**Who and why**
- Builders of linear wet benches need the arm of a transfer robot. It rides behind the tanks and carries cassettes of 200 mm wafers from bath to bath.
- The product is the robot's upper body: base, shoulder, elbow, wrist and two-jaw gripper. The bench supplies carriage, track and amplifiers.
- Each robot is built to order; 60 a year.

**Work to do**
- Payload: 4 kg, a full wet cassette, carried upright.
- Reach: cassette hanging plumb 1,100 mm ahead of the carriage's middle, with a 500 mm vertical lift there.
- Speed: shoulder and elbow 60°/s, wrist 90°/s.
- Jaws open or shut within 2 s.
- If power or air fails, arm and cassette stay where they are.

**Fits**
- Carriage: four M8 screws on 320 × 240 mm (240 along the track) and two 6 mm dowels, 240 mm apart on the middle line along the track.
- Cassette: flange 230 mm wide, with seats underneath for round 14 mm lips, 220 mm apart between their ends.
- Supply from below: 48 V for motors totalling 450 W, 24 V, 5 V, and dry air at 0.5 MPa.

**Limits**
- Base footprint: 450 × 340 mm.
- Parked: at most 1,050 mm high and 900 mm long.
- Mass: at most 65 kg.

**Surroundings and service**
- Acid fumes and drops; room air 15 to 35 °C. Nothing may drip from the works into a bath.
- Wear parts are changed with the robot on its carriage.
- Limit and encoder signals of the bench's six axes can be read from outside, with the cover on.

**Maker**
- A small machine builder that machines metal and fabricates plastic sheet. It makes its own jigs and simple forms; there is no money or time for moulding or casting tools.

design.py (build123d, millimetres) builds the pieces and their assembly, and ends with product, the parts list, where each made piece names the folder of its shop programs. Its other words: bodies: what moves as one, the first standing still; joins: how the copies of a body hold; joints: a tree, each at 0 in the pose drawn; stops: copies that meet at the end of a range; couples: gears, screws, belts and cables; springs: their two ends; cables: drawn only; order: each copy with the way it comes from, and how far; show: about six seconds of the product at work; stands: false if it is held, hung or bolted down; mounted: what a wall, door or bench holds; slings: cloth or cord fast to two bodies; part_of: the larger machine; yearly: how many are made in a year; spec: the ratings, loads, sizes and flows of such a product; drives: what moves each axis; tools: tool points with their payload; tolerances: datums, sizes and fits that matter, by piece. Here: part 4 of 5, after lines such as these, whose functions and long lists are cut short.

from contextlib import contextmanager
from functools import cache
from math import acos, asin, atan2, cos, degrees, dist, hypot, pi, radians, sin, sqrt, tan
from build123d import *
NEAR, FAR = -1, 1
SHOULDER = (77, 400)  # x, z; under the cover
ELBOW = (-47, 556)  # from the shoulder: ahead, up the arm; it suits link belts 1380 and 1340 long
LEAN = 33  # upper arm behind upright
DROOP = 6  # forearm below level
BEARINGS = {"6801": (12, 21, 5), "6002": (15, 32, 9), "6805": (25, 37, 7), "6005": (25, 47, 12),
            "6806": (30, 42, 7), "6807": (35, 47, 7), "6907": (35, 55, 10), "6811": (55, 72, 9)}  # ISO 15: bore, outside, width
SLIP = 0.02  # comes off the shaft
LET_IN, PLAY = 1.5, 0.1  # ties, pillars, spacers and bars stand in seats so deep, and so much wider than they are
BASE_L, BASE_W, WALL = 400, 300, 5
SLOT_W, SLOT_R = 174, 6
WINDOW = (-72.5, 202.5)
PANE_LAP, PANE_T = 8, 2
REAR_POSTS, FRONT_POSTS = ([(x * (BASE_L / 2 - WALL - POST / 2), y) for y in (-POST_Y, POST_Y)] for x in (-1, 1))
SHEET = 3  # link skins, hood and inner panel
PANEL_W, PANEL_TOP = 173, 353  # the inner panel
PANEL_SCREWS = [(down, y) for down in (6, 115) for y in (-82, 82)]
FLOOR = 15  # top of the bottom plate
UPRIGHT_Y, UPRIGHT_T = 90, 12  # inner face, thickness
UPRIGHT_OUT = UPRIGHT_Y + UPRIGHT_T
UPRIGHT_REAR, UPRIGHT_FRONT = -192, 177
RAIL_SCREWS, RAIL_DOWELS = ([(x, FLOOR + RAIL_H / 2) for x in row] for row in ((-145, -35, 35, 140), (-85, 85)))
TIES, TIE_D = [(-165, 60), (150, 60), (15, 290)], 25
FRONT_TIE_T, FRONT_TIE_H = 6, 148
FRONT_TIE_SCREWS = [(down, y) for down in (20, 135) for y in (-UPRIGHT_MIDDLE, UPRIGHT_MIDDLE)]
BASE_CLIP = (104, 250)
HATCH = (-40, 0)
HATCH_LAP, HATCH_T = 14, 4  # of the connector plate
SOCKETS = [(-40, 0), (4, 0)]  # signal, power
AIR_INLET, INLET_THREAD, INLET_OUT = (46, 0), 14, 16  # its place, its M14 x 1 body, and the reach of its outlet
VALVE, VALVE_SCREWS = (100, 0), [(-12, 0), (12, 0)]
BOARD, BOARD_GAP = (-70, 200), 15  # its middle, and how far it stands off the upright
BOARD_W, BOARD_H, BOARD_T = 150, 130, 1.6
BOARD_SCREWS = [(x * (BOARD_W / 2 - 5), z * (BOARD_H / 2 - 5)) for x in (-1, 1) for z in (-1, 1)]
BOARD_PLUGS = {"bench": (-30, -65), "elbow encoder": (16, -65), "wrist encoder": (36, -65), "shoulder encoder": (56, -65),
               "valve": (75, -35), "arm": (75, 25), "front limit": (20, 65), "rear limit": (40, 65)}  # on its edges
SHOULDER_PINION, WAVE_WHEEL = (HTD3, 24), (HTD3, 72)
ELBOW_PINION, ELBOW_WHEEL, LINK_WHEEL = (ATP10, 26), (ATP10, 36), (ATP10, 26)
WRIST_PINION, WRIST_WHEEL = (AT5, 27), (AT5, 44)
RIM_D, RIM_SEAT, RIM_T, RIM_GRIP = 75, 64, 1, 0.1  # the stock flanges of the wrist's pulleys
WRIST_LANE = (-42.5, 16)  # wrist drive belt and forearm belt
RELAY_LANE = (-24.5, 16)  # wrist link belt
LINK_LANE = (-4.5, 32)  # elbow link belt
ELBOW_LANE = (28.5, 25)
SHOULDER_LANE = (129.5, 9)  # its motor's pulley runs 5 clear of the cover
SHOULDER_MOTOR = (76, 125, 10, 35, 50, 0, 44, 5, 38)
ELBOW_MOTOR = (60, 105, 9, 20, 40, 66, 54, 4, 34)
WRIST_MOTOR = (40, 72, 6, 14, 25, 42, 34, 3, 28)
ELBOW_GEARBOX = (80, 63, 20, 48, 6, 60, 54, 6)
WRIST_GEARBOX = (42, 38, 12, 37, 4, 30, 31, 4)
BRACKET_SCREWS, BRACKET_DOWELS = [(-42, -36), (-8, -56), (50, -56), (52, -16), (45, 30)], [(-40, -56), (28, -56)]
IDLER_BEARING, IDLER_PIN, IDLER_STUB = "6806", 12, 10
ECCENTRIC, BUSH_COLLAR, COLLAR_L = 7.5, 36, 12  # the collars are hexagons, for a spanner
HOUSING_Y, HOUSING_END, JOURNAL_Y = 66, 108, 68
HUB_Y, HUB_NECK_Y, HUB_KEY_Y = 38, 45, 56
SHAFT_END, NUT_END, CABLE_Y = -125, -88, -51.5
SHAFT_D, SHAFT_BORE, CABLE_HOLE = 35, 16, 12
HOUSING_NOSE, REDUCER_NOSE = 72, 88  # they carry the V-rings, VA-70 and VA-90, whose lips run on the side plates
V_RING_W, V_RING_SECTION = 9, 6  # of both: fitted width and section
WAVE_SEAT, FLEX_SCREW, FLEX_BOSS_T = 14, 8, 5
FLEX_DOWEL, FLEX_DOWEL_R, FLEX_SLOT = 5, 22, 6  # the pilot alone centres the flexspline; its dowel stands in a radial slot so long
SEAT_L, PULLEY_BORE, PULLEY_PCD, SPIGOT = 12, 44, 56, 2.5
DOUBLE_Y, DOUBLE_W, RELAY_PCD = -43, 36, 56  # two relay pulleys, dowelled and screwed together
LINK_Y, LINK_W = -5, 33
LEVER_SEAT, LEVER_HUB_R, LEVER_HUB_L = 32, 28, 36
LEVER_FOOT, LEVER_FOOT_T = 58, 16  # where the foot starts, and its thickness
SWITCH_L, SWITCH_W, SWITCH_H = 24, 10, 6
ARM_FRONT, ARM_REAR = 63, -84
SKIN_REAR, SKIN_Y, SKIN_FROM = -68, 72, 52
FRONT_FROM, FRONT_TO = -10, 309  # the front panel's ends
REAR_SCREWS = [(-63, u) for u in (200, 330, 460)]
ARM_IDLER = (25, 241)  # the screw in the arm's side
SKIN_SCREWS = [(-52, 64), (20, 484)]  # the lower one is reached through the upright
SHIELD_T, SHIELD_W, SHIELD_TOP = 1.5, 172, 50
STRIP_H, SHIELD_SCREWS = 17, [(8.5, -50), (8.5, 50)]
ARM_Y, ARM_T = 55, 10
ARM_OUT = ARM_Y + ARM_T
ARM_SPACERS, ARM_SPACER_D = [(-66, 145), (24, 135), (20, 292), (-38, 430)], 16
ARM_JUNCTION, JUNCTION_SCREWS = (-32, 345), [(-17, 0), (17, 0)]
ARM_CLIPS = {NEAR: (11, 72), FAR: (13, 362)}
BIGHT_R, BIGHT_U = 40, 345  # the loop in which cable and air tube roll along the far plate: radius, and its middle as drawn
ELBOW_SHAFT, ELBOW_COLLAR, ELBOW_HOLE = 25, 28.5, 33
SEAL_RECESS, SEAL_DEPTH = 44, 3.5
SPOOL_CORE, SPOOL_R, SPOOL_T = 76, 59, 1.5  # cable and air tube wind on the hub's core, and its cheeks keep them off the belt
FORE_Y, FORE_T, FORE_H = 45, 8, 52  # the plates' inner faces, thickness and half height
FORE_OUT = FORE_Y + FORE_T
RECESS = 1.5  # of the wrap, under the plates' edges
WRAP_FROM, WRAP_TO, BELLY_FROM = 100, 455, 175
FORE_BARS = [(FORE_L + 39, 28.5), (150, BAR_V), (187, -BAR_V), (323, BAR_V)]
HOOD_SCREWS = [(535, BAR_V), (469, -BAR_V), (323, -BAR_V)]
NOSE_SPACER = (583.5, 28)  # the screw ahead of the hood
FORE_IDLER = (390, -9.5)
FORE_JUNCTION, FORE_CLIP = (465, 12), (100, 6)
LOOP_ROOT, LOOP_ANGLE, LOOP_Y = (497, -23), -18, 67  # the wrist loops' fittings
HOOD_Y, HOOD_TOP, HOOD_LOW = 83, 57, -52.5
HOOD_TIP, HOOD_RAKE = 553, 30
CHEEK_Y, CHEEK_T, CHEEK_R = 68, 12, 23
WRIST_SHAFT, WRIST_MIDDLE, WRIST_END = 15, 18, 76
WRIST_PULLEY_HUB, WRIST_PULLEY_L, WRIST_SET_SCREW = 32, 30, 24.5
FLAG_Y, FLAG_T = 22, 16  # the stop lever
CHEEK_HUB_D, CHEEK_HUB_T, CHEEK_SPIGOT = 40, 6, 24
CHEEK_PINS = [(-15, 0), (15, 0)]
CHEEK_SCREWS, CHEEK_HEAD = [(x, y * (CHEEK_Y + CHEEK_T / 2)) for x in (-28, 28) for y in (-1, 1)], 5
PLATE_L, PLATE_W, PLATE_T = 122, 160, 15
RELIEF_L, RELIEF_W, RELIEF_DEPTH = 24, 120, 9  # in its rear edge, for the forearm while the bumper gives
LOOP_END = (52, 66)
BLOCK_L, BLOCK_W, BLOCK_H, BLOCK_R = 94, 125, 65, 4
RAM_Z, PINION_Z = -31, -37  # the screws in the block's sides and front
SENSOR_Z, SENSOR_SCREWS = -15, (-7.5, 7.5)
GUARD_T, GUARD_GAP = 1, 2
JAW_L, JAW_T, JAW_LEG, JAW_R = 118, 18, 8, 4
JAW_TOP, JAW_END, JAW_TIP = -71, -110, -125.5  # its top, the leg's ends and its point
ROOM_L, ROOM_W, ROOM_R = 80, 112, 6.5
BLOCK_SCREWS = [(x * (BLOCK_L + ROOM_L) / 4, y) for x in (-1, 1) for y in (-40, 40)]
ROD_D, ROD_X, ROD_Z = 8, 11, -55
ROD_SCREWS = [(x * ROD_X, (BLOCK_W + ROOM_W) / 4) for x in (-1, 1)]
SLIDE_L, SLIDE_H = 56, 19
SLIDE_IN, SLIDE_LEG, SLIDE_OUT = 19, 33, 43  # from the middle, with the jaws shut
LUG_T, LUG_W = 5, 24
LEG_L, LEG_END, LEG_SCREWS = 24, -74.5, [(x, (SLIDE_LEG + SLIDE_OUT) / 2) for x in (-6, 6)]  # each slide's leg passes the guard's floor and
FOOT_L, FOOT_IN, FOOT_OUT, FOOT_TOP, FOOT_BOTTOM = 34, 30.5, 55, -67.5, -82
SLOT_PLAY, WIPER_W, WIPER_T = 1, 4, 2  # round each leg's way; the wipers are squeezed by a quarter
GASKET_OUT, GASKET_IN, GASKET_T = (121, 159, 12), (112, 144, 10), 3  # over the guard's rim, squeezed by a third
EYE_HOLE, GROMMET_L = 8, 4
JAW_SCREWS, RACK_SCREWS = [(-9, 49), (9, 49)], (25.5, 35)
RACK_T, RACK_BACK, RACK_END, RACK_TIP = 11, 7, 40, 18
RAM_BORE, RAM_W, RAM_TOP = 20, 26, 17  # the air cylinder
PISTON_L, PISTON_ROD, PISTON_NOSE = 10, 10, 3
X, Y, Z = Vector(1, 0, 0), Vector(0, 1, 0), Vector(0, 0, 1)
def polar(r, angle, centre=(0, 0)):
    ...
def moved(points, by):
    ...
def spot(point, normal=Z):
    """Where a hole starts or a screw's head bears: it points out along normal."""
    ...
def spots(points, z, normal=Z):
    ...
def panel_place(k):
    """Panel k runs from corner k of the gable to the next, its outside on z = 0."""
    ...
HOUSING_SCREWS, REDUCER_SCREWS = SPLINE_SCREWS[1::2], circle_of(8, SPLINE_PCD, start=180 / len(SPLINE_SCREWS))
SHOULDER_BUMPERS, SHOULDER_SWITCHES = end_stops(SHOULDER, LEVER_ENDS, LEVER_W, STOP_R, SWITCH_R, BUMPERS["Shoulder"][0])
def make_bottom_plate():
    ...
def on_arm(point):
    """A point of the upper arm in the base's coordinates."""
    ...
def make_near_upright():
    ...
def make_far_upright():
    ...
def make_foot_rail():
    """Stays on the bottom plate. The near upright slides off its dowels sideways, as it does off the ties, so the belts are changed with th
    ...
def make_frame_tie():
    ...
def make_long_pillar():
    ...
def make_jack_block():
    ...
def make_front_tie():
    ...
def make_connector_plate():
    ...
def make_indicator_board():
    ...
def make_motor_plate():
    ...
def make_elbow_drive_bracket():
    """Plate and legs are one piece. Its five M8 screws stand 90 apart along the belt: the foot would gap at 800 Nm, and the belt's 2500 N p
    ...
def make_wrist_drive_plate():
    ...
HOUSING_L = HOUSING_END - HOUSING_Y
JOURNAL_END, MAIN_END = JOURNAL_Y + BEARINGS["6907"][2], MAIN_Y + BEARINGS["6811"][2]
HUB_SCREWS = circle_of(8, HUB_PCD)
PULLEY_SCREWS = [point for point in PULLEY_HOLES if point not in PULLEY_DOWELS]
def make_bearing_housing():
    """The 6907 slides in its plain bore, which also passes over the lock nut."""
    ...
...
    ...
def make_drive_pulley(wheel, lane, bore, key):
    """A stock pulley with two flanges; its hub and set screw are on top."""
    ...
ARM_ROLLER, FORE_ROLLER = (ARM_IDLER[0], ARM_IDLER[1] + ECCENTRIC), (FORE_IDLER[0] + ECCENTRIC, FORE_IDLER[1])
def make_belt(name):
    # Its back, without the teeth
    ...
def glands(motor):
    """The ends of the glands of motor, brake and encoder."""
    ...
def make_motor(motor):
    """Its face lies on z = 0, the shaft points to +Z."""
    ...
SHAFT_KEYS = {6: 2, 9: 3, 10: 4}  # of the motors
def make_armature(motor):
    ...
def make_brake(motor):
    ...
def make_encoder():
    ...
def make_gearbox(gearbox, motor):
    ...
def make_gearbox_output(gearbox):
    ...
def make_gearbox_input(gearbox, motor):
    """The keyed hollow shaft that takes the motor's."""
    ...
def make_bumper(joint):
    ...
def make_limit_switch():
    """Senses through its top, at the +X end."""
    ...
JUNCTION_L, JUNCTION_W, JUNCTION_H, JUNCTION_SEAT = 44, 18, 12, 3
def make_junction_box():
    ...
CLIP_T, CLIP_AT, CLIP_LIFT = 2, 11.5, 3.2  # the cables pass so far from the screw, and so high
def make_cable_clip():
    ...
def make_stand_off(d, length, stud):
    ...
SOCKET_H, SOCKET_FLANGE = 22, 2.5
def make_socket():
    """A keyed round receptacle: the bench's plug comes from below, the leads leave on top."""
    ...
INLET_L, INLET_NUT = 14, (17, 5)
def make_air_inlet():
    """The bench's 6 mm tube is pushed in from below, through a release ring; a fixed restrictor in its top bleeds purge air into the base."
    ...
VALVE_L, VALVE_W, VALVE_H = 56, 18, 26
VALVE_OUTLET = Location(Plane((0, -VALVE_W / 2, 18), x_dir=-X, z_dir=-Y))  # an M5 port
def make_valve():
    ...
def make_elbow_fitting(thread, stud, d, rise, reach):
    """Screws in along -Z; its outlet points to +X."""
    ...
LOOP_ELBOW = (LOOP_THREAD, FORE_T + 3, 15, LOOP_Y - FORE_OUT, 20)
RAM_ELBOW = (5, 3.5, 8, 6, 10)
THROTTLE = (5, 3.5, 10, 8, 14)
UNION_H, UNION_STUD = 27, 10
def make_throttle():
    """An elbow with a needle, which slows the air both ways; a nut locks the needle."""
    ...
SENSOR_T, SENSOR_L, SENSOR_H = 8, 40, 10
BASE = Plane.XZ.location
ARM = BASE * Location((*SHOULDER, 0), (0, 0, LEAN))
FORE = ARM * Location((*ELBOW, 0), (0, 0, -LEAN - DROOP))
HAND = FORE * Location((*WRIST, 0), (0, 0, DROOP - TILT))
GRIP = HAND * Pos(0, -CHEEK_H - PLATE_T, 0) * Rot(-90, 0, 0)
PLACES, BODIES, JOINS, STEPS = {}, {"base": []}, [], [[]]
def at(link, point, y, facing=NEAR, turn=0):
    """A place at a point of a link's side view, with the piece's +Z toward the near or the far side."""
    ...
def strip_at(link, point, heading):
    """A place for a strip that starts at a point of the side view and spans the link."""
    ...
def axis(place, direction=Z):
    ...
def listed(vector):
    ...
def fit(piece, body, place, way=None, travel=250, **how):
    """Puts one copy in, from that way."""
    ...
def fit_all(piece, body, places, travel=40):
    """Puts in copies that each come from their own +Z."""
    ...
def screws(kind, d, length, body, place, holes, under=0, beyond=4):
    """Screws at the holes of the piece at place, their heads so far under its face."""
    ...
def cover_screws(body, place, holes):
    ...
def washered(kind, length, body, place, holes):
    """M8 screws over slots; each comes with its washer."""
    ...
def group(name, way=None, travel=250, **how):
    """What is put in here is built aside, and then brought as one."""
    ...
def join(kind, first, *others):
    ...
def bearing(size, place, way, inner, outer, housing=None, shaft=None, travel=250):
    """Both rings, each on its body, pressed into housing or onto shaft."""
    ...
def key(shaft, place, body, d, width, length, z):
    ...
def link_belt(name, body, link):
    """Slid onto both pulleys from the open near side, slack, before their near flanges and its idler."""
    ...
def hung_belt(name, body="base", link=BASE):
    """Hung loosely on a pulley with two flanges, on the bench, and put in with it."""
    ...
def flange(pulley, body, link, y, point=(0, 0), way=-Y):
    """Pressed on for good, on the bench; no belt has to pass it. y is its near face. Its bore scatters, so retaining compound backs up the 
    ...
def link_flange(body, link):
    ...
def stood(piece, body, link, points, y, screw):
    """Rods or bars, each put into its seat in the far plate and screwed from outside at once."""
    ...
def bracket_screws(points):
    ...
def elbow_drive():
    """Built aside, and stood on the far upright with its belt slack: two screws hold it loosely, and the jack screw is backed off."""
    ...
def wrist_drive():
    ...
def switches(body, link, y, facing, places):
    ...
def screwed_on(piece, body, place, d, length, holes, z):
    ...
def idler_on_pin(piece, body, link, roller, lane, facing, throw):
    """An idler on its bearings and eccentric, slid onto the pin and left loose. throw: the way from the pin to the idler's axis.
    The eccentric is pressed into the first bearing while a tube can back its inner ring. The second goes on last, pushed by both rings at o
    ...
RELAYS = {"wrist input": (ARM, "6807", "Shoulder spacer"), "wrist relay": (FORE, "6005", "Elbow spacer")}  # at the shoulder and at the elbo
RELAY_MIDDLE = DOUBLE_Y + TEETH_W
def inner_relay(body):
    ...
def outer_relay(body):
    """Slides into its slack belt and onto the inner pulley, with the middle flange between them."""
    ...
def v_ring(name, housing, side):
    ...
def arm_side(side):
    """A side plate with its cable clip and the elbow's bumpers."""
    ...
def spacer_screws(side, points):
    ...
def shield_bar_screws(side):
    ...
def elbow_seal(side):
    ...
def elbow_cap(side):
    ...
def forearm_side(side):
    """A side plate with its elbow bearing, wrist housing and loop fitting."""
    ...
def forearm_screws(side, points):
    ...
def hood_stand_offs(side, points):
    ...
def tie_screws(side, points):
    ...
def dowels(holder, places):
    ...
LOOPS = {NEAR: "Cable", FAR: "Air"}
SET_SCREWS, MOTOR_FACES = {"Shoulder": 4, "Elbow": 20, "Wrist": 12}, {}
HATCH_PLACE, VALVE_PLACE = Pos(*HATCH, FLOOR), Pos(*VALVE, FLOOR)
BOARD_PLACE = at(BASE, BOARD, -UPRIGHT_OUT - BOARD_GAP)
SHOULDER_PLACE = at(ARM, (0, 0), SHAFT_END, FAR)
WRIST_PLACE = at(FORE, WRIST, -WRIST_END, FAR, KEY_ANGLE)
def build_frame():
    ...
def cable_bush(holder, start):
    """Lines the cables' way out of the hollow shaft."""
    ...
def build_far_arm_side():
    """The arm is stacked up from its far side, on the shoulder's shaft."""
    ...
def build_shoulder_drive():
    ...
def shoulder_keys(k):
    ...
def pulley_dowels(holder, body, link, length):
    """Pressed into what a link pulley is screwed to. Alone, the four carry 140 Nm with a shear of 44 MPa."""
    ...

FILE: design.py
def build_far_forearm_side():
    elbow_seal(FAR)
    with group("far forearm side", -Y):
        forearm_side(FAR)
        fit("Elbow shaft", "upper arm", at(ARM, ELBOW, -ELBOW_END, FAR), -Y)
        with group("pulley hub", -Y):
            pulley_dowels(fit("Pulley hub", "forearm", at(FORE, (0, 0), LINK_Y + LINK_W - SPIGOT, FAR)), "forearm", FORE, 30)
        with group("elbow pulley", -Y):
            pulley = fit("Link pulley", "forearm", at(FORE, (0, 0), LINK_Y, FAR))
            bearing("6005", at(FORE, (0, 0), LINK_Y, FAR), -Y, "upper arm", "forearm", pulley)
        screws("Countersunk", 4, 35, "forearm", at(FORE, (0, 0), FORE_OUT, FAR), spots(PULLEY_SCREWS, 0))
        switches("forearm", FORE, FORE_Y, NEAR, WRIST_SWITCHES)
        fit_all("Wrist bumper", "forearm", [at(FORE, point, FORE_Y) for point in WRIST_BUMPERS])
        screwed_on("Junction box", "forearm", at(FORE, FORE_JUNCTION, FORE_Y), 3, 10, JUNCTION_SCREWS, JUNCTION_SEAT)
        screwed_on("Cable clip", "forearm", at(FORE, FORE_CLIP, FORE_Y, NEAR, -90), 4, 8, [(0, 0)], CLIP_T)
        stood("Forearm bar", "forearm", FORE, FORE_BARS, 0, forearm_screws)
        stood("Forearm bar", "forearm", FORE, HOOD_SCREWS[:-1], 0, hood_stand_offs)
        stood("Forearm idler pin", "forearm", FORE, [FORE_IDLER], FORE_Y + LET_IN, forearm_screws)
        stood("Nose spacer", "forearm", FORE, [NOSE_SPACER], FORE_Y + LET_IN, forearm_screws)
        fit("Forearm bar", "forearm", at(FORE, HOOD_SCREWS[-1], 0), -Y)  # the strip holds it; its stand-offs would bar the arm's skins
        fit("Underside strip", "forearm", strip_at(FORE, (BELLY_FROM, RECESS - FORE_H), 0), -axis(FORE, Y), 60)
        cover_screws("forearm", strip_at(FORE, (0, 0), 0), spots([p for p in LOW_SCREWS if p[0] < WRAP_TO], RECESS - FORE_H, -Z))
    elbow_cap(FAR)

def build_belt_drives():
    big, link = at(ARM, (0, 0), LINK_Y + LINK_W - SPIGOT, FAR), at(ARM, (0, 0), LINK_Y, FAR)
    width = BEARINGS["6807"][2]
    with group("elbow input", -Y):
        pulley = fit("Elbow input pulley", "elbow input", big)
        pulley_dowels(pulley, "elbow input", ARM, 16)
        bearing("6807", at(ARM, (0, 0), HUB_Y), Y, "upper arm", "elbow input", pulley)
        for k in range(2):
            fit("Shoulder spacer", "upper arm", at(ARM, (0, 0), HUB_Y - width - k * SEAT_L), -Y)
        pulley = fit("Link pulley", "elbow input", link, -Y)
        screws("Cap", 4, 20, "elbow input", big, spots(PULLEY_SCREWS, SPIGOT + BIG_WEB))
        bearing("6807", link * Pos(0, 0, SEAT_L - width), -Y, "upper arm", "elbow input", pulley)
    elbow_drive()
    link_belt("Elbow link belt", "upper arm", ARM)
    link_flange("forearm", FORE)
    link_flange("elbow input", ARM)
    idler_on_pin("Wide idler", "upper arm", ARM, ARM_ROLLER, LINK_LANE, NEAR, 90)
    fit("Shoulder spacer", "upper arm", link * Pos(0, 0, -width), -Y)
    fit("Elbow shim", "upper arm", at(ARM, ELBOW, LINK_Y), -Y)
    for body in RELAYS:
        inner_relay(body)
    link_belt("Wrist link belt", "upper arm", ARM)
    for body, (link, *_) in RELAYS.items():
        fit("Pulley flange", body, at(link, (0, 0), RELAY_MIDDLE, FAR), -Y)
    idler_on_pin("Narrow idler", "upper arm", ARM, ARM_ROLLER, RELAY_LANE, FAR, 90)
    with group("wrist shaft", -Y):
        shaft = fit("Wrist shaft", "hand", WRIST_PLACE)
        for (*size, y), piece, start, length, way in zip(WRIST_KEYS, ("Wrist pulley", "Wrist lever"), (DOUBLE_Y - RIM_T, FLAG_Y), (WRIST_SET_SCREW, FLAG_T / 2), (-Y, Y)):
            key(shaft, WRIST_PLACE, "hand", *size, y + WRIST_END)
            fit(piece, "hand", WRIST_PLACE * Pos(0, 0, start + WRIST_END), way)
            fit_all("Set screw M5x6", "hand", [WRIST_PLACE * spot((SLIP / 2 - WRIST_MIDDLE / 2 - 6, 0, start + length + WRIST_END), -X)], 12)
            if piece == "Wrist pulley":
                flange("Wrist pulley-1", "hand", FORE, RELAY_MIDDLE, WRIST, Y)
        flange("Wrist pulley-1", "hand", FORE, DOUBLE_Y - RIM_T, WRIST)
        hung_belt("Forearm belt", "forearm", FORE)
    wrist_drive()
    for body in RELAYS:
        outer_relay(body)
    fit("Elbow shim", "upper arm", at(ARM, ELBOW, DOUBLE_Y), -Y)
    idler_on_pin("Forearm idler", "forearm", FORE, FORE_ROLLER, WRIST_LANE, NEAR, 0)


def tension_belts():
    """Only now that every shaft is carried at both ends. Each eccentric is turned with a spanner from the link's open side, and locked.
    The drives are pushed back in their slots, the elbow's by its jack screw, and their screws are drawn up."""
    washered("Button", 25, "upper arm", PLACES["Wide eccentric"][0], [spot((*LOCK_AT, -ARM_T), -Z)])
    for place, body in zip(PLACES["Narrow eccentric"], ("upper arm", "forearm")):
        fit_all("Set screw M6x16", body, [place * spot((PIN_AT[0] + IDLER_PIN / 2 + 16, PIN_AT[1], (COLLAR_L - 1) / 2), X)], 20)
    bracket_screws(BRACKET_SCREWS[2:])


def build_near_side():
    """The near plates go on over slack belts. For a change of belt the arm is propped and this side comes off again, all by screws that face outward."""
    with group("near forearm side", -Y):
        forearm_side(NEAR)
    forearm_screws(NEAR, SIDE_SCREWS)
    hood_stand_offs(NEAR, HOOD_SCREWS[:-1])
    elbow_seal(NEAR)
    shoulder_keys(0)
    with group("near arm side", -Y):
        arm_side(NEAR)
        with group("arm hub", -Y):
            cable_bush(fit("Arm hub", "upper arm", at(ARM, (0, 0), -HUB_Y)), SHAFT_D / 2 + 0.1)
        screws("Countersunk", 5, 10, "upper arm", at(ARM, (0, 0), -ARM_Y), spots(HUB_SCREWS, 0, -Z))
    spacer_screws(NEAR, ARM_SPACERS)
    shield_bar_screws(NEAR)
    elbow_cap(NEAR)
    # The nut is tightened with a hook spanner while it stands free, before upright and housing
    bearing("6907", at(BASE, SHOULDER, -JOURNAL_Y), -Y, "upper arm", "base")
    fit_all("Lock nut", "upper arm", [at(ARM, (0, 0), -JOURNAL_END)], 60)
    fit("Near upright", "base", at(BASE, (0, 0), -UPRIGHT_Y), -Y)
    tie_screws(NEAR, TIES)
    screws("Cap", 6, 25, "base", at(BASE, (0, 0), -UPRIGHT_OUT), spots(RAIL_SCREWS, 0))
    housing = at(BASE, SHOULDER, -HOUSING_Y)
    with group("near housing", -Y):
        v_ring("Near V-ring", fit("Bearing housing", "base", housing), NEAR)
    screws("Button", 5, 16, "base", housing, spots(HOUSING_SCREWS, HOUSING_L))
    tension_belts()
    switches("base", BASE, -UPRIGHT_OUT, NEAR, SHOULDER_SWITCHES)
    fit_all("Shoulder bumper", "base", [at(BASE, point, -UPRIGHT_OUT) for point in SHOULDER_BUMPERS])
    shoulder_keys(1)
    fit("Stop lever", "upper arm", SHOULDER_PLACE, -Y)
    fit_all("Set screw M5x12", "upper arm", [SHOULDER_PLACE * spot((0, SLIP / 2 - LEVER_SEAT / 2 - 12, LEVER_FOOT_T / 2), -Y)], 16)
    join("press", fit("Shaft bush", "upper arm", SHOULDER_PLACE, -Y, 20), "Shoulder shaft-1")
    fit_all("Front tie", "base", [FRONT_TIE_PLACE], 20)
    screws("Countersunk", 5, 16, "base", FRONT_TIE_PLACE, spots(FRONT_TIE_SCREWS, FRONT_TIE_T))
    screwed_on("Cable clip", "base", at(BASE, BASE_CLIP, -UPRIGHT_OUT), 4, 8, [(0, 0)], CLIP_T)
    fit_all("Board stand-off", "base", [BOARD_PLACE * hole for hole in spots(BOARD_SCREWS, -BOARD_GAP)])
    screwed_on("Indicator board", "base", BOARD_PLACE, 3, 8, BOARD_SCREWS, BOARD_T)


FRONT_TIE_PLACE = strip_at(BASE, (UPRIGHT_FRONT, PANEL_TOP), -90)
# The racks and the pinion are drawn as seen from the front
FACE_ON = GRIP * Location(Plane((0, 0, PINION_Z), x_dir=Y, z_dir=X))
RAM_PLACE = GRIP * Location(Plane((0, ROOM_W / 2, RAM_Z), x_dir=X, z_dir=-Y))
RAM_FITTING = GRIP * Location((*PORT, RAM_Z + RAM_TOP), (0, 0, 40))
SPRING_PLACE = GRIP * spot((0, -ROOM_W / 2, RAM_Z), Y)
JAWS = {NEAR: "near jaw", FAR: "far jaw"}


def bushed_slide(side, *way):
    with group(f"slide {side}", *way):
        piece = fit("Near slide" if side == NEAR else "Far slide", JAWS[side], GRIP)
        for (x, y), end in zip(ball_bushes(side), (side, side, -side)):
            join("glue", fit("Ball bush", JAWS[side], GRIP * spot((x, y, ROD_Z), -Y * side), Y * end, 30), piece)


def build_gripper():
    up, ahead = axis(GRIP), axis(GRIP, X)
    for side, (*size, y) in zip((NEAR, FAR), CHEEK_KEYS):
        key("Wrist shaft-1", WRIST_PLACE, "hand", *size, y + WRIST_END)
        cheek = at(HAND, (0, 0), side * CHEEK_Y, side, 0 if side == NEAR else 180)
        with group(f"cheek {side}", Y * side):
            hub = fit("Cheek hub", "hand", at(FORE, WRIST, side * (CHEEK_Y - CHEEK_HUB_T), side, KEY_ANGLE))
            join("press", hub, *fit_all("Dowel 4x12", "hand", [cheek * pin for pin in spots(CHEEK_PINS, -CHEEK_HUB_T)]), fit("Wrist cheek", "hand", cheek, Y * side))
        fit_all("Cheek screw", "hand", [cheek * Pos(0, 0, CHEEK_T)])
    with group("gripper", -up, 60):
        fit("Actuator block", "hand", GRIP)
        with group("works", up, 100):
            bushed_slide(NEAR)
            piston = RAM_PLACE * Pos(0, 0, RAM_L - RAM_DEPTH)
            with group("piston", Y, 80):
                fit("Piston", "near jaw", piston)
                fit("Piston seal", "near jaw", piston * Pos(0, 0, PISTON_NOSE + PISTON_L / 2), in_place="opened")
            screws("Countersunk", 4, 16, "near jaw", GRIP, [spot((0, -SLIDE_IN - LUG_T, RAM_Z), -Y)])
            with group("cylinder", Y, 60):
                fit("Cylinder", "hand", RAM_PLACE)
                fit_all("Cylinder elbow", "hand", [RAM_FITTING])
            bushed_slide(FAR, Y, 80)
            for side, name in ((NEAR, "Near rack"), (FAR, "Far rack")):
                fit_all(name, JAWS[side], [FACE_ON * Pos(0, 0, SLIDE_L / 2)])
                screws("Countersunk", 3, 16, JAWS[side], GRIP, [spot((SLIDE_L / 2 + RACK_T, side * y, ROD_Z), X) for y in RACK_SCREWS])
            with group("pinion", ahead, 30):
                fit("Pinion axle", "hand", FACE_ON * spot((0, 0, ROOM_L / 2), -Z))
                fit("Pinion", "pinion", FACE_ON * Location((0, 0, ROOM_L / 2 - RACK_T - 0.25), (0, 0, 90)), ahead, 20)
        fit_all("Guide rod", "hand", [GRIP * spot((x, -BLOCK_W / 2, ROD_Z), Y) for x in (-ROD_X, ROD_X)], 140)
        screws("Set", 3, 5, "hand", GRIP, spots(ROD_SCREWS, ROD_Z - ROD_D / 2 - 5, -Z))
        screws("Button", 6, 16, "hand", GRIP, [spot((BLOCK_L / 2, 0, PINION_Z), X)])
        with group("spring", up, 60):
            fit("Spring guide", "hand", SPRING_PLACE)
            fit("Closing spring", "hand", SPRING_PLACE, Y, 40)
        screws("Hexagon", 5, 16, "hand", GRIP, [spot((0, -BLOCK_W / 2, RAM_Z), -Y)])
        screws("Hexagon", 5, 12, "hand", GRIP, [spot((0, BLOCK_W / 2, RAM_Z), Y)])
        for name, (x, z) in SENSORS.items():
            fit(name, "hand", GRIP * Location(Plane((x * ROOM_L / 2, 0, z), x_dir=-Y * x, z_dir=-X * x)), up, 80)
            screws("Button", 3, 12, "hand", GRIP, [spot((x * BLOCK_L / 2, y, z), X * x) for y in SENSOR_SCREWS])
        fit_all("Gripper plate", "hand", [GRIP])
        screws("Countersunk", 4, 16, "hand", GRIP, spots(BLOCK_SCREWS[:2], PLATE_T - RELIEF_DEPTH))
        screws("Countersunk", 4, 25, "hand", GRIP, spots(BLOCK_SCREWS[2:], PLATE_T))
        for side, carries in LOOPS.items():
            fit_all(f"{carries} loop union", "hand", [GRIP * Location((LOOP_END[0], side * LOOP_END[1], PLATE_T), (0, 0, 30))])
        fit_all("Plate plug", "hand", [GRIP * spot((0, -PLATE_W / 2, PLATE_T / 2), -Y)])
    screws("Cap", 5, 25, "hand", GRIP, spots(CHEEK_SCREWS, 0, -Z), CHEEK_HEAD)
    floor = -BLOCK_H - GUARD_T
    with group("guard", -up, 100):
        guard = fit("Guard", "hand", GRIP)
        join("glue", fit("Guard gasket", "hand", GRIP * Pos(0, 0, -GASKET_T), up, 20), guard)
        for side in (NEAR, FAR):
            join("glue", fit("Slot wiper", "hand", GRIP * Pos(0, side * SLOT_Y, floor - WIPER_T), -up, 20), guard)
        join("press", fit("Sensor grommet", "hand", GRIP * Pos(*EYE, floor + (GUARD_T - GROMMET_L) / 2), -up, 20), guard)
    screws("Button", 3, 8, "hand", GRIP, spots(BLOCK_SCREWS, floor, -Z))
    jaws = {side: GRIP * Rot(0, 0, 0 if side == FAR else 180) for side in (NEAR, FAR)}
    for side, jaw in jaws.items():
        fit("Jaw foot", JAWS[side], jaw, -up, 30)
        screws("Countersunk", 4, 16, JAWS[side], jaw, spots(LEG_SCREWS, FOOT_BOTTOM, -Z))
    fit("Bellows", "far jaw", GRIP, -up, 30)
    for side, jaw in jaws.items():
        fit("Jaw", JAWS[side], jaw, -up, 30)
        for hole in spots(JAW_SCREWS, JAW_TOP - JAW_T):
            fit("Jaw sleeve", JAWS[side], jaw * hole, -up, 20)
        fit_all("Jaw screw", JAWS[side], [jaw * hole for hole in spots(JAW_SCREWS, JAW_TOP - JAW_T, -Z)], 20)


def build_covers():
    ahead, along, above = axis(ARM, X), axis(FORE, X), axis(FORE, Y)
    with group("rear shell", path=[listed(ahead * -30), [-250, 0, 0]]):
        join("weld", fit("Rear panel", "upper arm", ARM * REAR_FOOT * Location(Plane((REAR_DEPTH, 0, ARM_OUT + SHEET), x_dir=-X, z_dir=-Z))),
             fit("Elbow shroud", "upper arm", strip_at(ARM * REAR_FOOT, (0, SHROUD_FROM), 90), -ahead, 30))
    for side in (NEAR, FAR):
        cover_screws("upper arm", at(ARM, (0, 0), side * (ARM_OUT + SHEET)), spots(REAR_SCREWS, 0, -Z * side))
    with group("front shell", path=[listed(ahead * 100), [100, 0, -20], [300, 0, -300], [600, 0, 0]]):
        panel = fit("Front panel", "upper arm", strip_at(ARM, (ARM_FRONT, FRONT_TO), -90))
        for side in (NEAR, FAR):
            skin = fit("Arm skin", "upper arm", at(ARM, (0, 0), side * SKIN_Y + (SHEET if side == FAR else 0)), Y * side, 20)
            join("weld", skin, panel, *fit_all("Skin boss", "upper arm", [at(ARM, point, side * SKIN_Y, -side) for point in SKIN_SCREWS], 20))
    for side in (NEAR, FAR):
        outside = at(ARM, (0, 0), side * (SKIN_Y + SHEET))
        screws("Button", 5, 20, "upper arm", outside, spots(SKIN_SCREWS, 0, -Z * side), beyond=40)
        screws("Button", 5, 12, "upper arm", outside, spots([ARM_IDLER], 0, -Z * side))
        hood_stand_offs(side, HOOD_SCREWS[-1:])
    shield = strip_at(ARM, (ARM_FRONT + SHEET, SHIELD_TOP), -90)
    fit_all("Splash shield", "upper arm", [shield])
    fit_all("Shield strip", "upper arm", [shield * Pos(0, 0, SHIELD_T)], 20)
    fit_all("Shield screw", "upper arm", [shield * hole for hole in spots(SHIELD_SCREWS, SHIELD_T + SHEET)], 20)
    fit("Nose wrap", "forearm", strip_at(FORE, (WRAP_FROM, FORE_H - WRAP_IN), 0), along, 620)
    cover_screws("forearm", strip_at(FORE, (0, 0), 0), spots(TOP_SCREWS, FORE_H - RECESS) + spots([p for p in LOW_SCREWS if p[0] > WRAP_TO], RECESS - FORE_H, -Z))
    with group("hood", above):
        top = fit("Hood top", "forearm", strip_at(FORE, (HOOD_TIP, HOOD_TOP), 180))
        for side, name in ((NEAR, "Near hood cheek"), (FAR, "Far hood cheek")):
            join("weld", top, fit(name, "forearm", at(FORE, (0, 0), side * HOOD_Y), Y * side, 20))
    fit_all("Hood screw", "forearm", [at(FORE, point, side * (HOOD_Y + SHEET), side, 65) for side in (NEAR, FAR) for point in HOOD_SCREWS])


def build_base_cover():
    """The shell comes from the rear, its slot round the arm, and drops onto two dowels; the front wall's grooves close over its sides and hold it down."""
    inside = BASE_W / 2 - WALL
    dowels("Bottom plate-1", spots(REAR_POSTS, FLOOR - 10))
    with group("cover", path=[[0, 0, 12], listed(axis(ARM, Y) * 65), [-480, 0, 0]]):
        wall = fit("Rear wall", "base", panel_place(0))
        join("weld", wall, *[fit("Cover post", "base", Pos(x, y, FLOOR), X, 40) for x, y in REAR_POSTS])
        sides = [fit(name, "base", at(BASE, (0, 0), side * inside), Y * side, 20) for name, side in (("Window side", NEAR), ("Plain side", FAR))]
        roof = fit("Rear roof", "base", panel_place(1), Z, 20)
        join("weld", wall, roof, *sides)
        join("weld", roof, *sides)
        for side, panel in zip((NEAR, FAR), sides):
            join("weld", fit("Front roof", "base", Pos(0, side * (BASE_W + SLOT_W) / 4, 0) * panel_place(2), X + Z, 20), roof, panel)
        join("glue", fit("Window", "base", at(BASE, WINDOW, PANE_T - inside), Y, 20), sides[0])
    with group("cover front", X, 60):
        wall = fit("Front wall", "base", panel_place(3))
        posts = [fit("Cover post", "base", Pos(x, y, FLOOR), -X, 40) for x, y in FRONT_POSTS]
        for panel in (wall, fit("Cover bridge", "base", FRONT_TIE_PLACE * Pos(0, 0, FRONT_TIE_T), -X, 40)):
            join("weld", panel, *posts)
    screwed_on("Inner panel", "base", FRONT_TIE_PLACE * Pos(0, 0, FRONT_TIE_T + SHEET), 4, 12, PANEL_SCREWS, SHEET)


build_frame()
build_far_arm_side()
build_shoulder_drive()
build_far_forearm_side()
build_belt_drives()
build_near_side()
build_covers()
build_gripper()
build_base_cover()


# ---------------------------------------------------------------- Cables and tubes

BEND = 4  # radius, in diameters
FRAMES = {"base": BASE, "upper arm": ARM, "forearm": FORE}
GREY, BLUE, AMBER, YELLOW, BROWN = "grey rubber", "#27406b plastic", "#dcae6c plastic", "#c9a83c plastic", "#8a5a34 plastic"
CABLES = []


def via(body, *points):
    """Corners of a cable's way: the two coordinates of that body's side view, then y."""
    return [(body, at(FRAMES[body], point[:2], point[2]).position) for point in points]


def via_gripper(*points):
    return [("hand", (GRIP * Pos(point)).position) for point in points]


def leaving(body, place, straight):
    """The first two corners of a lead that leaves a place along its +X."""
    return [(body, (place * Pos(run, 0, 0)).position) for run in (0, straight)]


def cable(d, finish, corners, bend=BEND):
    """Straight from corner to corner, and round at each, by its own radius if it has one; without a bend, as round as there is room for.
    A corner that names two bodies starts on the first and ends on the second."""
    legs = [end[1] - start[1] for start, end in zip(corners, corners[1:])]
    ways = [leg.normalized() for leg in legs]
    through = [(*corners[0], ways[0])]
    for (body, corner, *own), come, go, *beside in zip(corners[1:], ways, ways[1:], legs, legs[1:]):
        short = (own[0] if own else bend * d) * tan(radians(come.get_angle(go)) / 2) if bend else 0.48 * min(leg.length for leg in beside)
        first, second = (body, body) if isinstance(body, str) else body
        through += [(first, corner - come * short, come), (second, corner + go * short, go)] if short > 0.5 else [(first, corner, go)]
    through.append((*corners[-1], ways[-1]))
    CABLES.append({"d": d, "finish": finish, "through": [[body, listed(point), listed(way)] for body, point, way in through]})


def from_gland(joint, motor, k, straight):
    return leaving("base", MOTOR_FACES[joint] * Pos(glands(motor)[k]), straight)


def to_socket(k, x, y, rise):
    foot = HATCH[0] + SOCKETS[k][0] + x, FLOOR + HATCH_T + SOCKET_H
    return via("base", (foot[0], foot[1] + rise, y), (*foot, y))


def to_plug(name, straight):
    """Each plug on the board opens toward its edge, and its lead ends inside it."""
    x, z = BOARD_PLUGS[name]
    out = 0 if x == BOARD_W / 2 else 90 if z > 0 else -90
    return via("base", *[(*point, PLUG_Y) for point in moved([polar(run, out, (x, z)) for run in (straight, -PLUG_DEPTH)], BOARD)])


def through_window(name):
    """Through the near upright and up into a plug on the board's lower edge."""
    return via("base", (BOARD[0] + BOARD_PLUGS[name][0], WINDOW_WAY, -65)) + to_plug(name, BOARD[1] - BOARD_H / 2 - WINDOW_WAY)


def through_shoulder(aside):
    """Through the base's clip, past the stop lever, through the hollow shaft and the upper arm's near clip."""
    clip, lane = (BASE_CLIP[0] + CLIP_AT + aside, -UPRIGHT_OUT - CLIP_LIFT), (ARM_CLIPS[NEAR][0] - CLIP_AT + aside, -ARM_Y + CLIP_LIFT)
    mouth = on_arm((aside, -3))
    return (via("base", (clip[0], BASE_CLIP[1] + 15, clip[1]), (clip[0], 297, -140), (*mouth, -140))
            + via("upper arm", (aside, -4.5, CABLE_Y), (aside, 40, CABLE_Y), (lane[0], 55, lane[1]), (lane[0], 110, lane[1]),
                  (aside - 24, 150, lane[1]), (1.4 * aside - 32, 230, TRUNK_Y)))


def round_elbow(aside, turn):
    """From a fixed turn at that height, down through the upper arm's far clip, round the bight, up the rear panel, over the pulley hub and through the forearm's clip.
    The hub winds 81 mm on and off as the elbow works, and the bight rolls half as far along the plate. Nothing that flexes bends tighter than 8 diameters."""
    def on_core(body, start, end, centre):
        return via(body, (*polar(core / cos(radians(end - start) / 2), (start + end) / 2, centre), lane))[0][1], core - 0.3

    r, core, lane = BIGHT_R + aside, SPOOL_CORE / 2 + SIGNAL_D / 2 + 0.3, WRAP_Y + aside
    front, y, v = ARM_CLIPS[FAR][0] - CLIP_AT + aside, ARM_Y - CLIP_LIFT, FORE_CLIP[1] - CLIP_AT + aside
    rear, parting = front - 2 * r, 100  # from there on they lie on the core in every pose
    bight = [(*point, r - 0.3) for point in via("upper arm", (front, BIGHT_U - r, y), (rear, BIGHT_U - r, y), (rear, 430, y), (rear, 495, lane))]
    hub = [("upper arm", *on_core("upper arm", 196, 172, ELBOW)), (("upper arm", "forearm"), *on_core("upper arm", 172, parting - LEAN - DROOP, ELBOW)),
           ("forearm", *on_core("forearm", parting, 55, (0, 0)))]
    return via("upper arm", (front, turn, y)) + bight + hub + via("forearm", (80, v, FORE_Y - CLIP_LIFT), (130, v, FORE_Y - CLIP_LIFT))


def spiral_wrap(finish, through):
    """A thin cord wound round a cable, four points to a turn."""
    points, run = [], 0
    for (body, start, way), (_, end, onward) in zip(through, through[1:]):
        stretch = Edge.make_line(start, end) if Vector(way).get_angle(Vector(onward)) < 0.1 else Edge.make_tangent_arc(start, way, end)
        while (along := len(points) * WRAP_PITCH / 4 - run) < stretch.length:
            ahead = stretch.tangent_at(along / stretch.length)
            out = ahead.cross(Y).normalized().rotate(Axis((0, 0, 0), ahead), 90 * len(points)) * ((LOOP_D + WRAP_D) / 2)
            points.append([body, listed(stretch.position_at(along / stretch.length) + out), listed((ahead.cross(out) + ahead * WRAP_PITCH / (2 * pi)).normalized())])
        run += stretch.length
    CABLES.append({"d": WRAP_D, "finish": finish, "through": points})


def wrist_loop(side, finish, wrap, sag, *crown):
    """From the forearm's elbow fitting, over the wrist, down into the gripper's union. The crown's corners are radius and angle about the wrist."""
    root = at(FORE, LOOP_ROOT, side * LOOP_Y, NEAR, LOOP_ANGLE) * Pos(LOOP_ELBOW[-1], 0, 0)
    over = [("hand" if k else "forearm", at(HAND, polar(r, angle), side * LOOP_LANE).position) for k, (r, angle) in enumerate(crown)]
    end = [(LOOP_END[0], side * LOOP_END[1], PLATE_T + UNION_H + rise) for rise in (24, 0)]
    cable(LOOP_D, finish, leaving("forearm", root, 12) + via("forearm", (*sag, side * LOOP_LANE)) + over + via_gripper(*end), None)
    spiral_wrap(wrap, CABLES[-1]["through"][2:])


PLUG_Y, PLUG_DEPTH, WINDOW_WAY = -UPRIGHT_OUT - BOARD_GAP - BOARD_T - 3, 5, 96
JUNCTION_Y, FORE_JUNCTION_Y, SKIN_GAP_Y = ARM_Y - JUNCTION_H / 2, FORE_Y - JUNCTION_H / 2, (ARM_OUT + SKIN_Y) / 2
WRAP_Y, TRUNK_Y, LOOP_LANE, ABREAST = 36.5, 22, 64.5, 2.6
CABLE_TURN, TUBE_TURN = 392, 383  # where they turn down into the upper arm's far clip
VALVE_Z, VALVE_TOP = FLOOR + 18, FLOOR + VALVE_H
MOTOR_D, BRAKE_D, SIGNAL_D, TUBE_D, LEAD_D = 6, 4, 5, 4, 2
LOOP_D, WRAP_D, WRAP_PITCH = 5, 1, 3.5

# Motors and brakes, from the power socket
cable(MOTOR_D, "black rubber", from_gland("Shoulder", SHOULDER_MOTOR, 0, 62) + to_socket(1, 7, -5, 42))
cable(BRAKE_D, "black rubber", from_gland("Shoulder", SHOULDER_MOTOR, 1, 76) + to_socket(1, 0, -9, 30))
cable(MOTOR_D, "black rubber", from_gland("Elbow", ELBOW_MOTOR, 0, 42) + via("base", (-56, 130, -19)) + to_socket(1, -7, -4, 35))
cable(BRAKE_D, "black rubber", from_gland("Elbow", ELBOW_MOTOR, 1, 34) + via("base", (-66, 140, -19)) + to_socket(1, -7, 4, 45))

cable(MOTOR_D, "black rubber", from_gland("Wrist", WRIST_MOTOR, 0, 44) + via("base", (12, 140, 5)) + to_socket(1, 7, 4, 45))
cable(BRAKE_D, "black rubber", from_gland("Wrist", WRIST_MOTOR, 1, 34) + via("base", (0, 145, 5)) + to_socket(1, 0, 8, 50))
# To the board: the bench's signals, the encoders, the shoulder's limit switches and the valve
cable(9, GREY, (to_plug("bench", 55)[::-1] + to_socket(0, 0, 0, 39))[::-1])
cable(SIGNAL_D, GREY, from_gland("Elbow", ELBOW_MOTOR, 2, 28) + via("base", (-81, WINDOW_WAY, -25)) + through_window("elbow encoder"))
cable(SIGNAL_D, GREY, from_gland("Wrist", WRIST_MOTOR, 2, 23) + via("base", (-10, 160, -15)) + through_window("wrist encoder"))
cable(SIGNAL_D, GREY, from_gland("Shoulder", SHOULDER_MOTOR, 2, 68) + through_window("shoulder encoder"))
SWITCH_TAILS = [place * Location((-SWITCH_L / 2, 0, SWITCH_H / 2), (0, 0, 180)) for place in PLACES["Limit switch"]]
cable(LEAD_D, GREY, leaving("base", SWITCH_TAILS[4], 55) + via("base", (0, 308, -UPRIGHT_OUT - SWITCH_H / 2)) + to_plug("rear limit", 40))
cable(LEAD_D, GREY, leaving("base", SWITCH_TAILS[5], 15) + via("base", (0, 335, -UPRIGHT_OUT - SWITCH_H / 2)) + to_plug("front limit", 40))
cable(3, GREY, via("base", (VALVE[0] + 22, VALVE_TOP, 0), (VALVE[0] + 22, 105, 0), (28, 105, -60), (28, 105, PLUG_Y)) + to_plug("valve", 23))
# The arm's cable: board, upper arm's junction, forearm's junction, amber loop, the gripper's two sensors
cable(SIGNAL_D, GREY, to_plug("arm", 40)[::-1] + via("base", (BASE_CLIP[0] + CLIP_AT + ABREAST, BOARD[1] + BOARD_PLUGS["arm"][1], -UPRIGHT_OUT - CLIP_LIFT))
      + through_shoulder(ABREAST) + via("upper arm", (*ARM_JUNCTION, TRUNK_Y), (*ARM_JUNCTION, ARM_Y - JUNCTION_H)), 3.5)
cable(SIGNAL_D, GREY, via("upper arm", *[(ARM_JUNCTION[0], u, JUNCTION_Y) for u in (ARM_JUNCTION[1] + JUNCTION_L / 2, CABLE_TURN)])
      + round_elbow(ABREAST, CABLE_TURN) + via("forearm", *[(FORE_JUNCTION[0] - JUNCTION_L / 2 - run, FORE_JUNCTION[1], FORE_JUNCTION_Y) for run in (35, 0)]), 3.5)
cable(SIGNAL_D, GREY, via("forearm", (*FORE_JUNCTION, FORE_Y - JUNCTION_H), (*FORE_JUNCTION, 12), (*LOOP_ROOT, -20), (*LOOP_ROOT, LOOP_ELBOW[1] - FORE_OUT)))
wrist_loop(NEAR, AMBER, "#ecd2a2 plastic", (580, -58), (64, 150), (60, 88), (60, 28))
for (x, z), finish, way in ((SENSORS["Cassette sensor"], YELLOW, [(50, -67, -7), (-24, -67, -7), (-24, -42, -8), (-35, -36, -30)]),
                            (SENSORS["Jaw sensor"], BROWN, [(52, -66, -9), (42, -65, -30), (16, -65, -31), (-2, -66, -13), (-16, -66, -12), (-12, -47, -12)])):
    into = [(x * (ROOM_L - SENSOR_T) / 2, -SENSOR_L / 2 - run, z) for run in (12, 0)]
    cable(LEAD_D, finish, via_gripper((LOOP_END[0] + x, -LOOP_END[1], PLATE_T - UNION_STUD), *way, *into), 3.5)
# The elbow's limit switches: out through the plate, under the skin, in at its top window
for tail, n, u, over in zip(SWITCH_TAILS, (-13, -9), (ARM_JUNCTION[1] - 3, ARM_JUNCTION[1] - 13), ([(2, 577, SKIN_GAP_Y)], [])):
    cable(LEAD_D, GREY, leaving("upper arm", tail, 6) + [("upper arm", (tail * Pos(16, 0, ARM_Y + SWITCH_H / 2 - SKIN_GAP_Y)).position)]
          + via("upper arm", *over, (n, 405, SKIN_GAP_Y), (n, u, SKIN_GAP_Y), (n, u, JUNCTION_Y), (ARM_JUNCTION[0] + JUNCTION_W / 2, u, JUNCTION_Y)))
for tail, v in zip(SWITCH_TAILS[2:], (-4, 4)):
    cable(LEAD_D, GREY, leaving("forearm", tail, 7) + via("forearm", (588, 3 * v, FORE_Y - SWITCH_H / 2), *[(FORE_JUNCTION[0] + JUNCTION_L / 2 + run, FORE_JUNCTION[1] + v, FORE_JUNCTION_Y) for run in (25, 0)]))
# Air: inlet, valve, throttle, through all three joints, the dark loop, the cylinder
cable(TUBE_D, BLUE, via("base", (HATCH[0] + AIR_INLET[0] + INLET_OUT, VALVE_Z, 0), (VALVE[0] - VALVE_L / 2, VALVE_Z, 0)))
cable(TUBE_D, BLUE, leaving("base", VALVE_PLACE * VALVE_OUTLET * Pos(THROTTLE[-1], 0, THROTTLE[-2]), 16)
      + via("base", (20, 70, -60), (20, 70, -116), (BASE_CLIP[0] + CLIP_AT - ABREAST, 110, -116), (BASE_CLIP[0] + CLIP_AT - ABREAST, 215, -UPRIGHT_OUT - CLIP_LIFT))
      + through_shoulder(-ABREAST) + via("upper arm", (-44, 300, WRAP_Y), (-44, TUBE_TURN, WRAP_Y)) + round_elbow(-ABREAST, TUBE_TURN)
      + via("forearm", (430, LOOP_ROOT[1], 20), (*LOOP_ROOT, 20), (*LOOP_ROOT, FORE_OUT - LOOP_ELBOW[1])), 3.05)
wrist_loop(FAR, "#4a4f58 plastic", "#d9dadc plastic", (568, -46), (33, 135), (50, 56))
cable(TUBE_D, BLUE, via_gripper((LOOP_END[0], LOOP_END[1], PLATE_T - UNION_STUD), (LOOP_END[0], LOOP_END[1] + 0.5, -11.5)) + leaving("hand", RAM_FITTING * Pos(RAM_ELBOW[-1], 0, RAM_ELBOW[-2]), 27)[::-1], 3.4)


if __name__ == "__main__":
    assembly = Compound(children=[
        PLACES["Bottom plate"][0] * make_bottom_plate(),  # Bottom plate-1
        PLACES["Connector plate"][0] * make_connector_plate(),  # Connector plate-1
        PLACES["Signal socket"][0] * make_socket(),  # Signal socket-1
        PLACES["Power socket"][0] * make_socket(),  # Power socket-1
        PLACES["Air inlet"][0] * make_air_inlet(),  # Air inlet-1
        PLACES["Air inlet nut"][0] * make_nut(INLET_THREAD, *INLET_NUT),  # Air inlet nut-1
        PLACES["Gripper valve"][0] * make_valve(),  # Gripper valve-1
        PLACES["Jaw throttle"][0] * make_throttle(),  # Jaw throttle-1
        PLACES["Far upright"][0] * make_far_upright(),  # Far upright-1
        *[place * make_frame_tie() for place in PLACES["Frame tie"]],  # Frame tie
        PLACES["Foot rail"][0] * make_foot_rail(),  # Foot rail-1
        PLACES["Elbow drive bracket"][0] * make_elbow_drive_bracket(),  # Elbow drive bracket-1
        PLACES["Elbow gearbox"][0] * make_gearbox(ELBOW_GEARBOX, ELBOW_MOTOR),  # Elbow gearbox-1
        PLACES["Elbow gearbox output"][0] * make_gearbox_output(ELBOW_GEARBOX),  # Elbow gearbox output-1
        PLACES["Elbow gearbox input"][0] * make_gearbox_input(ELBOW_GEARBOX, ELBOW_MOTOR),  # Elbow gearbox input-1
        PLACES["Elbow motor"][0] * make_motor(ELBOW_MOTOR),  # Elbow motor-1
        PLACES["Elbow armature"][0] * make_armature(ELBOW_MOTOR),  # Elbow armature-1
        PLACES["Elbow brake"][0] * make_brake(ELBOW_MOTOR),  # Elbow brake-1
        PLACES["Elbow encoder"][0] * make_encoder(),  # Elbow encoder-1
        PLACES["Elbow drive pulley"][0] * make_drive_pulley(ELBOW_PINION, ELBOW_LANE, ELBOW_GEARBOX[2], ELBOW_GEARBOX[4]),  # Elbow drive pulley-1
        PLACES["Jack block"][0] * make_jack_block(),  # Jack block-1
        PLACES["Reducer housing"][0] * make_reducer_housing(),  # Reducer housing-1
        PLACES["Inner ring 6811"][0] * make_inner_ring("6811"),  # Inner ring 6811-1
        PLACES["Outer ring 6811"][0] * make_outer_ring("6811"),  # Outer ring 6811-1
        PLACES["Bearing retainer"][0] * make_bearing_retainer(),  # Bearing retainer-1
        PLACES["Bearing housing"][0] * make_bearing_housing(),  # Bearing housing-1
        PLACES["Inner ring 6907"][0] * make_inner_ring("6907"),  # Inner ring 6907-1
        PLACES["Outer ring 6907"][0] * make_outer_ring("6907"),  # Outer ring 6907-1
        PLACES["Far V-ring"][0] * make_v_ring(REDUCER_NOSE, V_RING_W, V_RING_SECTION),  # Far V-ring-1
        PLACES["Near V-ring"][0] * make_v_ring(HOUSING_NOSE, V_RING_W, V_RING_SECTION),  # Near V-ring-1
        PLACES["Shoulder shaft"][0] * make_shoulder_shaft(),  # Shoulder shaft-1
        *[place * make_cable_bush() for place in PLACES["Cable bush"]],  # Cable bush
        *[place * make_inner_ring("6801") for place in PLACES["Inner ring 6801"]],  # Inner ring 6801
        *[place * make_outer_ring("6801") for place in PLACES["Outer ring 6801"]],  # Outer ring 6801
        PLACES["Clamp disc"][0] * make_clamp_disc(),  # Clamp disc-1
        PLACES["Flexspline"][0] * make_flexspline(),  # Flexspline-1
        PLACES["Flexspline dowel"][0] * make_dowel(FLEX_DOWEL, 16),  # Flexspline dowel-1
        *[place * make_cap_screw(FLEX_SCREW, 20) for place in PLACES["Flexspline screw"]],  # Flexspline screw
        PLACES["Circular spline"][0] * make_circular_spline(),  # Circular spline-1
        PLACES["Input shaft"][0] * make_input_shaft(),  # Input shaft-1
        PLACES["Wave generator"][0] * make_wave_generator(),  # Wave generator-1
        PLACES["Reducer cover"][0] * make_reducer_cover(),  # Reducer cover-1
        PLACES["Input retainer"][0] * make_input_retainer(),  # Input retainer-1
        PLACES["Wave pulley"][0] * make_wave_pulley(),  # Wave pulley-1
        PLACES["Motor plate"][0] * make_motor_plate(),  # Motor plate-1
        PLACES["Shoulder motor"][0] * make_motor(SHOULDER_MOTOR),  # Shoulder motor-1
        PLACES["Shoulder armature"][0] * make_armature(SHOULDER_MOTOR),  # Shoulder armature-1
        PLACES["Shoulder brake"][0] * make_brake(SHOULDER_MOTOR),  # Shoulder brake-1
        PLACES["Shoulder encoder"][0] * make_encoder(),  # Shoulder encoder-1
        PLACES["Shoulder drive pulley"][0] * make_drive_pulley(SHOULDER_PINION, SHOULDER_LANE, SHOULDER_MOTOR[2], SHAFT_KEYS[SHOULDER_MOTOR[2]]),  # Shoulder drive pulley-1
        PLACES["Shoulder belt"][0] * make_belt("Shoulder belt"),  # Shoulder belt-1
        PLACES["Far arm plate"][0] * make_far_arm_plate(),  # Far arm plate-1
        PLACES["Arm hub"][0] * make_arm_hub(),  # Arm hub-1
        *[place * make_cable_clip() for place in PLACES["Cable clip"]],  # Cable clip
        *[place * make_limit_switch() for place in PLACES["Limit switch"]],  # Limit switch
        *[place * make_bumper("Shoulder") for place in PLACES["Shoulder bumper"]],  # Shoulder bumper
        *[place * make_bumper("Elbow") for place in PLACES["Elbow bumper"]],  # Elbow bumper
        *[place * make_bumper("Wrist") for place in PLACES["Wrist bumper"]],  # Wrist bumper
        *[place * make_junction_box() for place in PLACES["Junction box"]],  # Junction box
        *[place * make_arm_spacer() for place in PLACES["Arm spacer"]],  # Arm spacer
        PLACES["Shield bar"][0] * make_shield_bar(),  # Shield bar-1
        PLACES["Arm idler pin"][0] * make_arm_idler_pin(),  # Arm idler pin-1
        *[place * make_seal_collar() for place in PLACES["Seal collar"]],  # Seal collar
        *[place * make_v_ring(ELBOW_COLLAR, ARM_Y + SEAL_DEPTH - FORE_OUT) for place in PLACES["Elbow V-ring"]],  # Elbow V-ring
        PLACES["Far forearm plate"][0] * make_far_forearm_plate(),  # Far forearm plate-1
        *[place * make_inner_ring("6805") for place in PLACES["Inner ring 6805"]],  # Inner ring 6805
        *[place * make_outer_ring("6805") for place in PLACES["Outer ring 6805"]],  # Outer ring 6805
        *[place * make_wrist_housing() for place in PLACES["Wrist housing"]],  # Wrist housing
        *[place * make_inner_ring("6002") for place in PLACES["Inner ring 6002"]],  # Inner ring 6002
        *[place * make_outer_ring("6002") for place in PLACES["Outer ring 6002"]],  # Outer ring 6002
        *[place * make_lip_seal() for place in PLACES["Lip seal"]],  # Lip seal
        PLACES["Air loop elbow"][0] * make_elbow_fitting(*LOOP_ELBOW),  # Air loop elbow-1
        PLACES["Elbow shaft"][0] * make_elbow_shaft(),  # Elbow shaft-1
        PLACES["Pulley hub"][0] * make_pulley_hub(),  # Pulley hub-1
        *[place * make_link_pulley() for place in PLACES["Link pulley"]],  # Link pulley
        *[place * make_link_flange() for place in PLACES["Link flange"]],  # Link flange
        *[place * make_inner_ring("6005") for place in PLACES["Inner ring 6005"]],  # Inner ring 6005
        *[place * make_outer_ring("6005") for place in PLACES["Outer ring 6005"]],  # Outer ring 6005
        *[place * make_forearm_bar() for place in PLACES["Forearm bar"]],  # Forearm bar
        PLACES["Forearm idler pin"][0] * make_forearm_idler_pin(),  # Forearm idler pin-1
        PLACES["Nose spacer"][0] * make_nose_spacer(),  # Nose spacer-1
        PLACES["Underside strip"][0] * make_underside_strip(),  # Underside strip-1
        *[place * make_elbow_cap() for place in PLACES["Elbow cap"]],  # Elbow cap
        PLACES["Elbow input pulley"][0] * make_elbow_input_pulley(),  # Elbow input pulley-1
        *[place * make_inner_ring("6807") for place in PLACES["Inner ring 6807"]],  # Inner ring 6807
        *[place * make_outer_ring("6807") for place in PLACES["Outer ring 6807"]],  # Outer ring 6807
        *[place * make_shoulder_spacer() for place in PLACES["Shoulder spacer"]],  # Shoulder spacer
        PLACES["Elbow drive belt"][0] * make_belt("Elbow drive belt"),  # Elbow drive belt-1
        PLACES["Wide idler"][0] * make_wide_idler(),  # Wide idler-1
        *[place * make_inner_ring("6806") for place in PLACES["Inner ring 6806"]],  # Inner ring 6806
        *[place * make_outer_ring("6806") for place in PLACES["Outer ring 6806"]],  # Outer ring 6806
        PLACES["Wide eccentric"][0] * make_wide_eccentric(),  # Wide eccentric-1
        PLACES["Elbow link belt"][0] * make_belt("Elbow link belt"),  # Elbow link belt-1
        *[place * make_inner_relay_pulley() for place in PLACES["Inner relay pulley"]],  # Inner relay pulley
        *[place * make_outer_relay_pulley() for place in PLACES["Outer relay pulley"]],  # Outer relay pulley
        *[place * make_pulley_flange() for place in PLACES["Pulley flange"]],  # Pulley flange
        *[place * make_elbow_shim() for place in PLACES["Elbow shim"]],  # Elbow shim
        PLACES["Elbow spacer"][0] * make_elbow_spacer(),  # Elbow spacer-1
        PLACES["Narrow idler"][0] * make_narrow_idler(),  # Narrow idler-1
        PLACES["Forearm idler"][0] * make_forearm_idler(),  # Forearm idler-1
        *[place * make_narrow_eccentric() for place in PLACES["Narrow eccentric"]],  # Narrow eccentric
        PLACES["Wrist link belt"][0] * make_belt("Wrist link belt"),  # Wrist link belt-1
        PLACES["Wrist shaft"][0] * make_wrist_shaft(),  # Wrist shaft-1
        PLACES["Wrist pulley"][0] * make_wrist_pulley(),  # Wrist pulley-1
        PLACES["Wrist lever"][0] * make_wrist_lever(),  # Wrist lever-1
        PLACES["Forearm belt"][0] * make_belt("Forearm belt"),  # Forearm belt-1
        PLACES["Wrist drive plate"][0] * make_wrist_drive_plate(),  # Wrist drive plate-1
        *[place * make_long_pillar() for place in PLACES["Long pillar"]],  # Long pillar
        PLACES["Wrist gearbox"][0] * make_gearbox(WRIST_GEARBOX, WRIST_MOTOR),  # Wrist gearbox-1
        PLACES["Wrist gearbox output"][0] * make_gearbox_output(WRIST_GEARBOX),  # Wrist gearbox output-1
        PLACES["Wrist gearbox input"][0] * make_gearbox_input(WRIST_GEARBOX, WRIST_MOTOR),  # Wrist gearbox input-1
        PLACES["Wrist motor"][0] * make_motor(WRIST_MOTOR),  # Wrist motor-1
        PLACES["Wrist armature"][0] * make_armature(WRIST_MOTOR),  # Wrist armature-1
        PLACES["Wrist brake"][0] * make_brake(WRIST_MOTOR),  # Wrist brake-1
        PLACES["Wrist encoder"][0] * make_encoder(),  # Wrist encoder-1
        PLACES["Wrist drive pulley"][0] * make_drive_pulley(WRIST_PINION, WRIST_LANE, WRIST_GEARBOX[2], WRIST_GEARBOX[4]),  # Wrist drive pulley-1
        PLACES["Wrist drive belt"][0] * make_belt("Wrist drive belt"),  # Wrist drive belt-1
        PLACES["Near forearm plate"][0] * make_near_forearm_plate(),  # Near forearm plate-1
        PLACES["Cable loop elbow"][0] * make_elbow_fitting(*LOOP_ELBOW),  # Cable loop elbow-1
        PLACES["Near arm plate"][0] * make_near_arm_plate(),  # Near arm plate-1
        PLACES["Near upright"][0] * make_near_upright(),  # Near upright-1
        PLACES["Lock nut"][0] * make_lock_nut(),  # Lock nut-1
        PLACES["Stop lever"][0] * make_stop_lever(),  # Stop lever-1
        PLACES["Shaft bush"][0] * make_shaft_bush(),  # Shaft bush-1
        PLACES["Front tie"][0] * make_front_tie(),  # Front tie-1
        *[place * make_stand_off(3, BOARD_GAP, 8) for place in PLACES["Board stand-off"]],  # Board stand-off
        PLACES["Indicator board"][0] * make_indicator_board(),  # Indicator board-1
        PLACES["Rear panel"][0] * make_rear_panel(),  # Rear panel-1
        PLACES["Elbow shroud"][0] * make_elbow_shroud(),  # Elbow shroud-1
        PLACES["Front panel"][0] * make_front_panel(),  # Front panel-1
        *[place * make_arm_skin() for place in PLACES["Arm skin"]],  # Arm skin
        *[place * make_skin_boss() for place in PLACES["Skin boss"]],  # Skin boss
        PLACES["Splash shield"][0] * make_splash_shield(),  # Splash shield-1
        PLACES["Shield strip"][0] * make_shield_strip(),  # Shield strip-1
        *[place * make_pan_screw(4, 16) for place in PLACES["Shield screw"]],  # Shield screw
        *[place * make_stand_off(4, HOOD_Y - FORE_OUT, 16) for place in PLACES["Hood stand-off"]],  # Hood stand-off
        PLACES["Nose wrap"][0] * make_nose_wrap(),  # Nose wrap-1
        *[place * make_button_screw(4, 12) for place in PLACES["Cover screw"]],  # Cover screw
        PLACES["Hood top"][0] * make_hood_top(),  # Hood top-1
        PLACES["Near hood cheek"][0] * make_near_hood_cheek(),  # Near hood cheek-1
        PLACES["Far hood cheek"][0] * make_far_hood_cheek(),  # Far hood cheek-1
        *[place * make_hood_screw() for place in PLACES["Hood screw"]],  # Hood screw
        *[place * make_cheek_hub() for place in PLACES["Cheek hub"]],  # Cheek hub
        *[place * make_wrist_cheek() for place in PLACES["Wrist cheek"]],  # Wrist cheek
        *[place * make_pan_screw(6, 16) for place in PLACES["Cheek screw"]],  # Cheek screw
        PLACES["Actuator block"][0] * make_actuator_block(),  # Actuator block-1
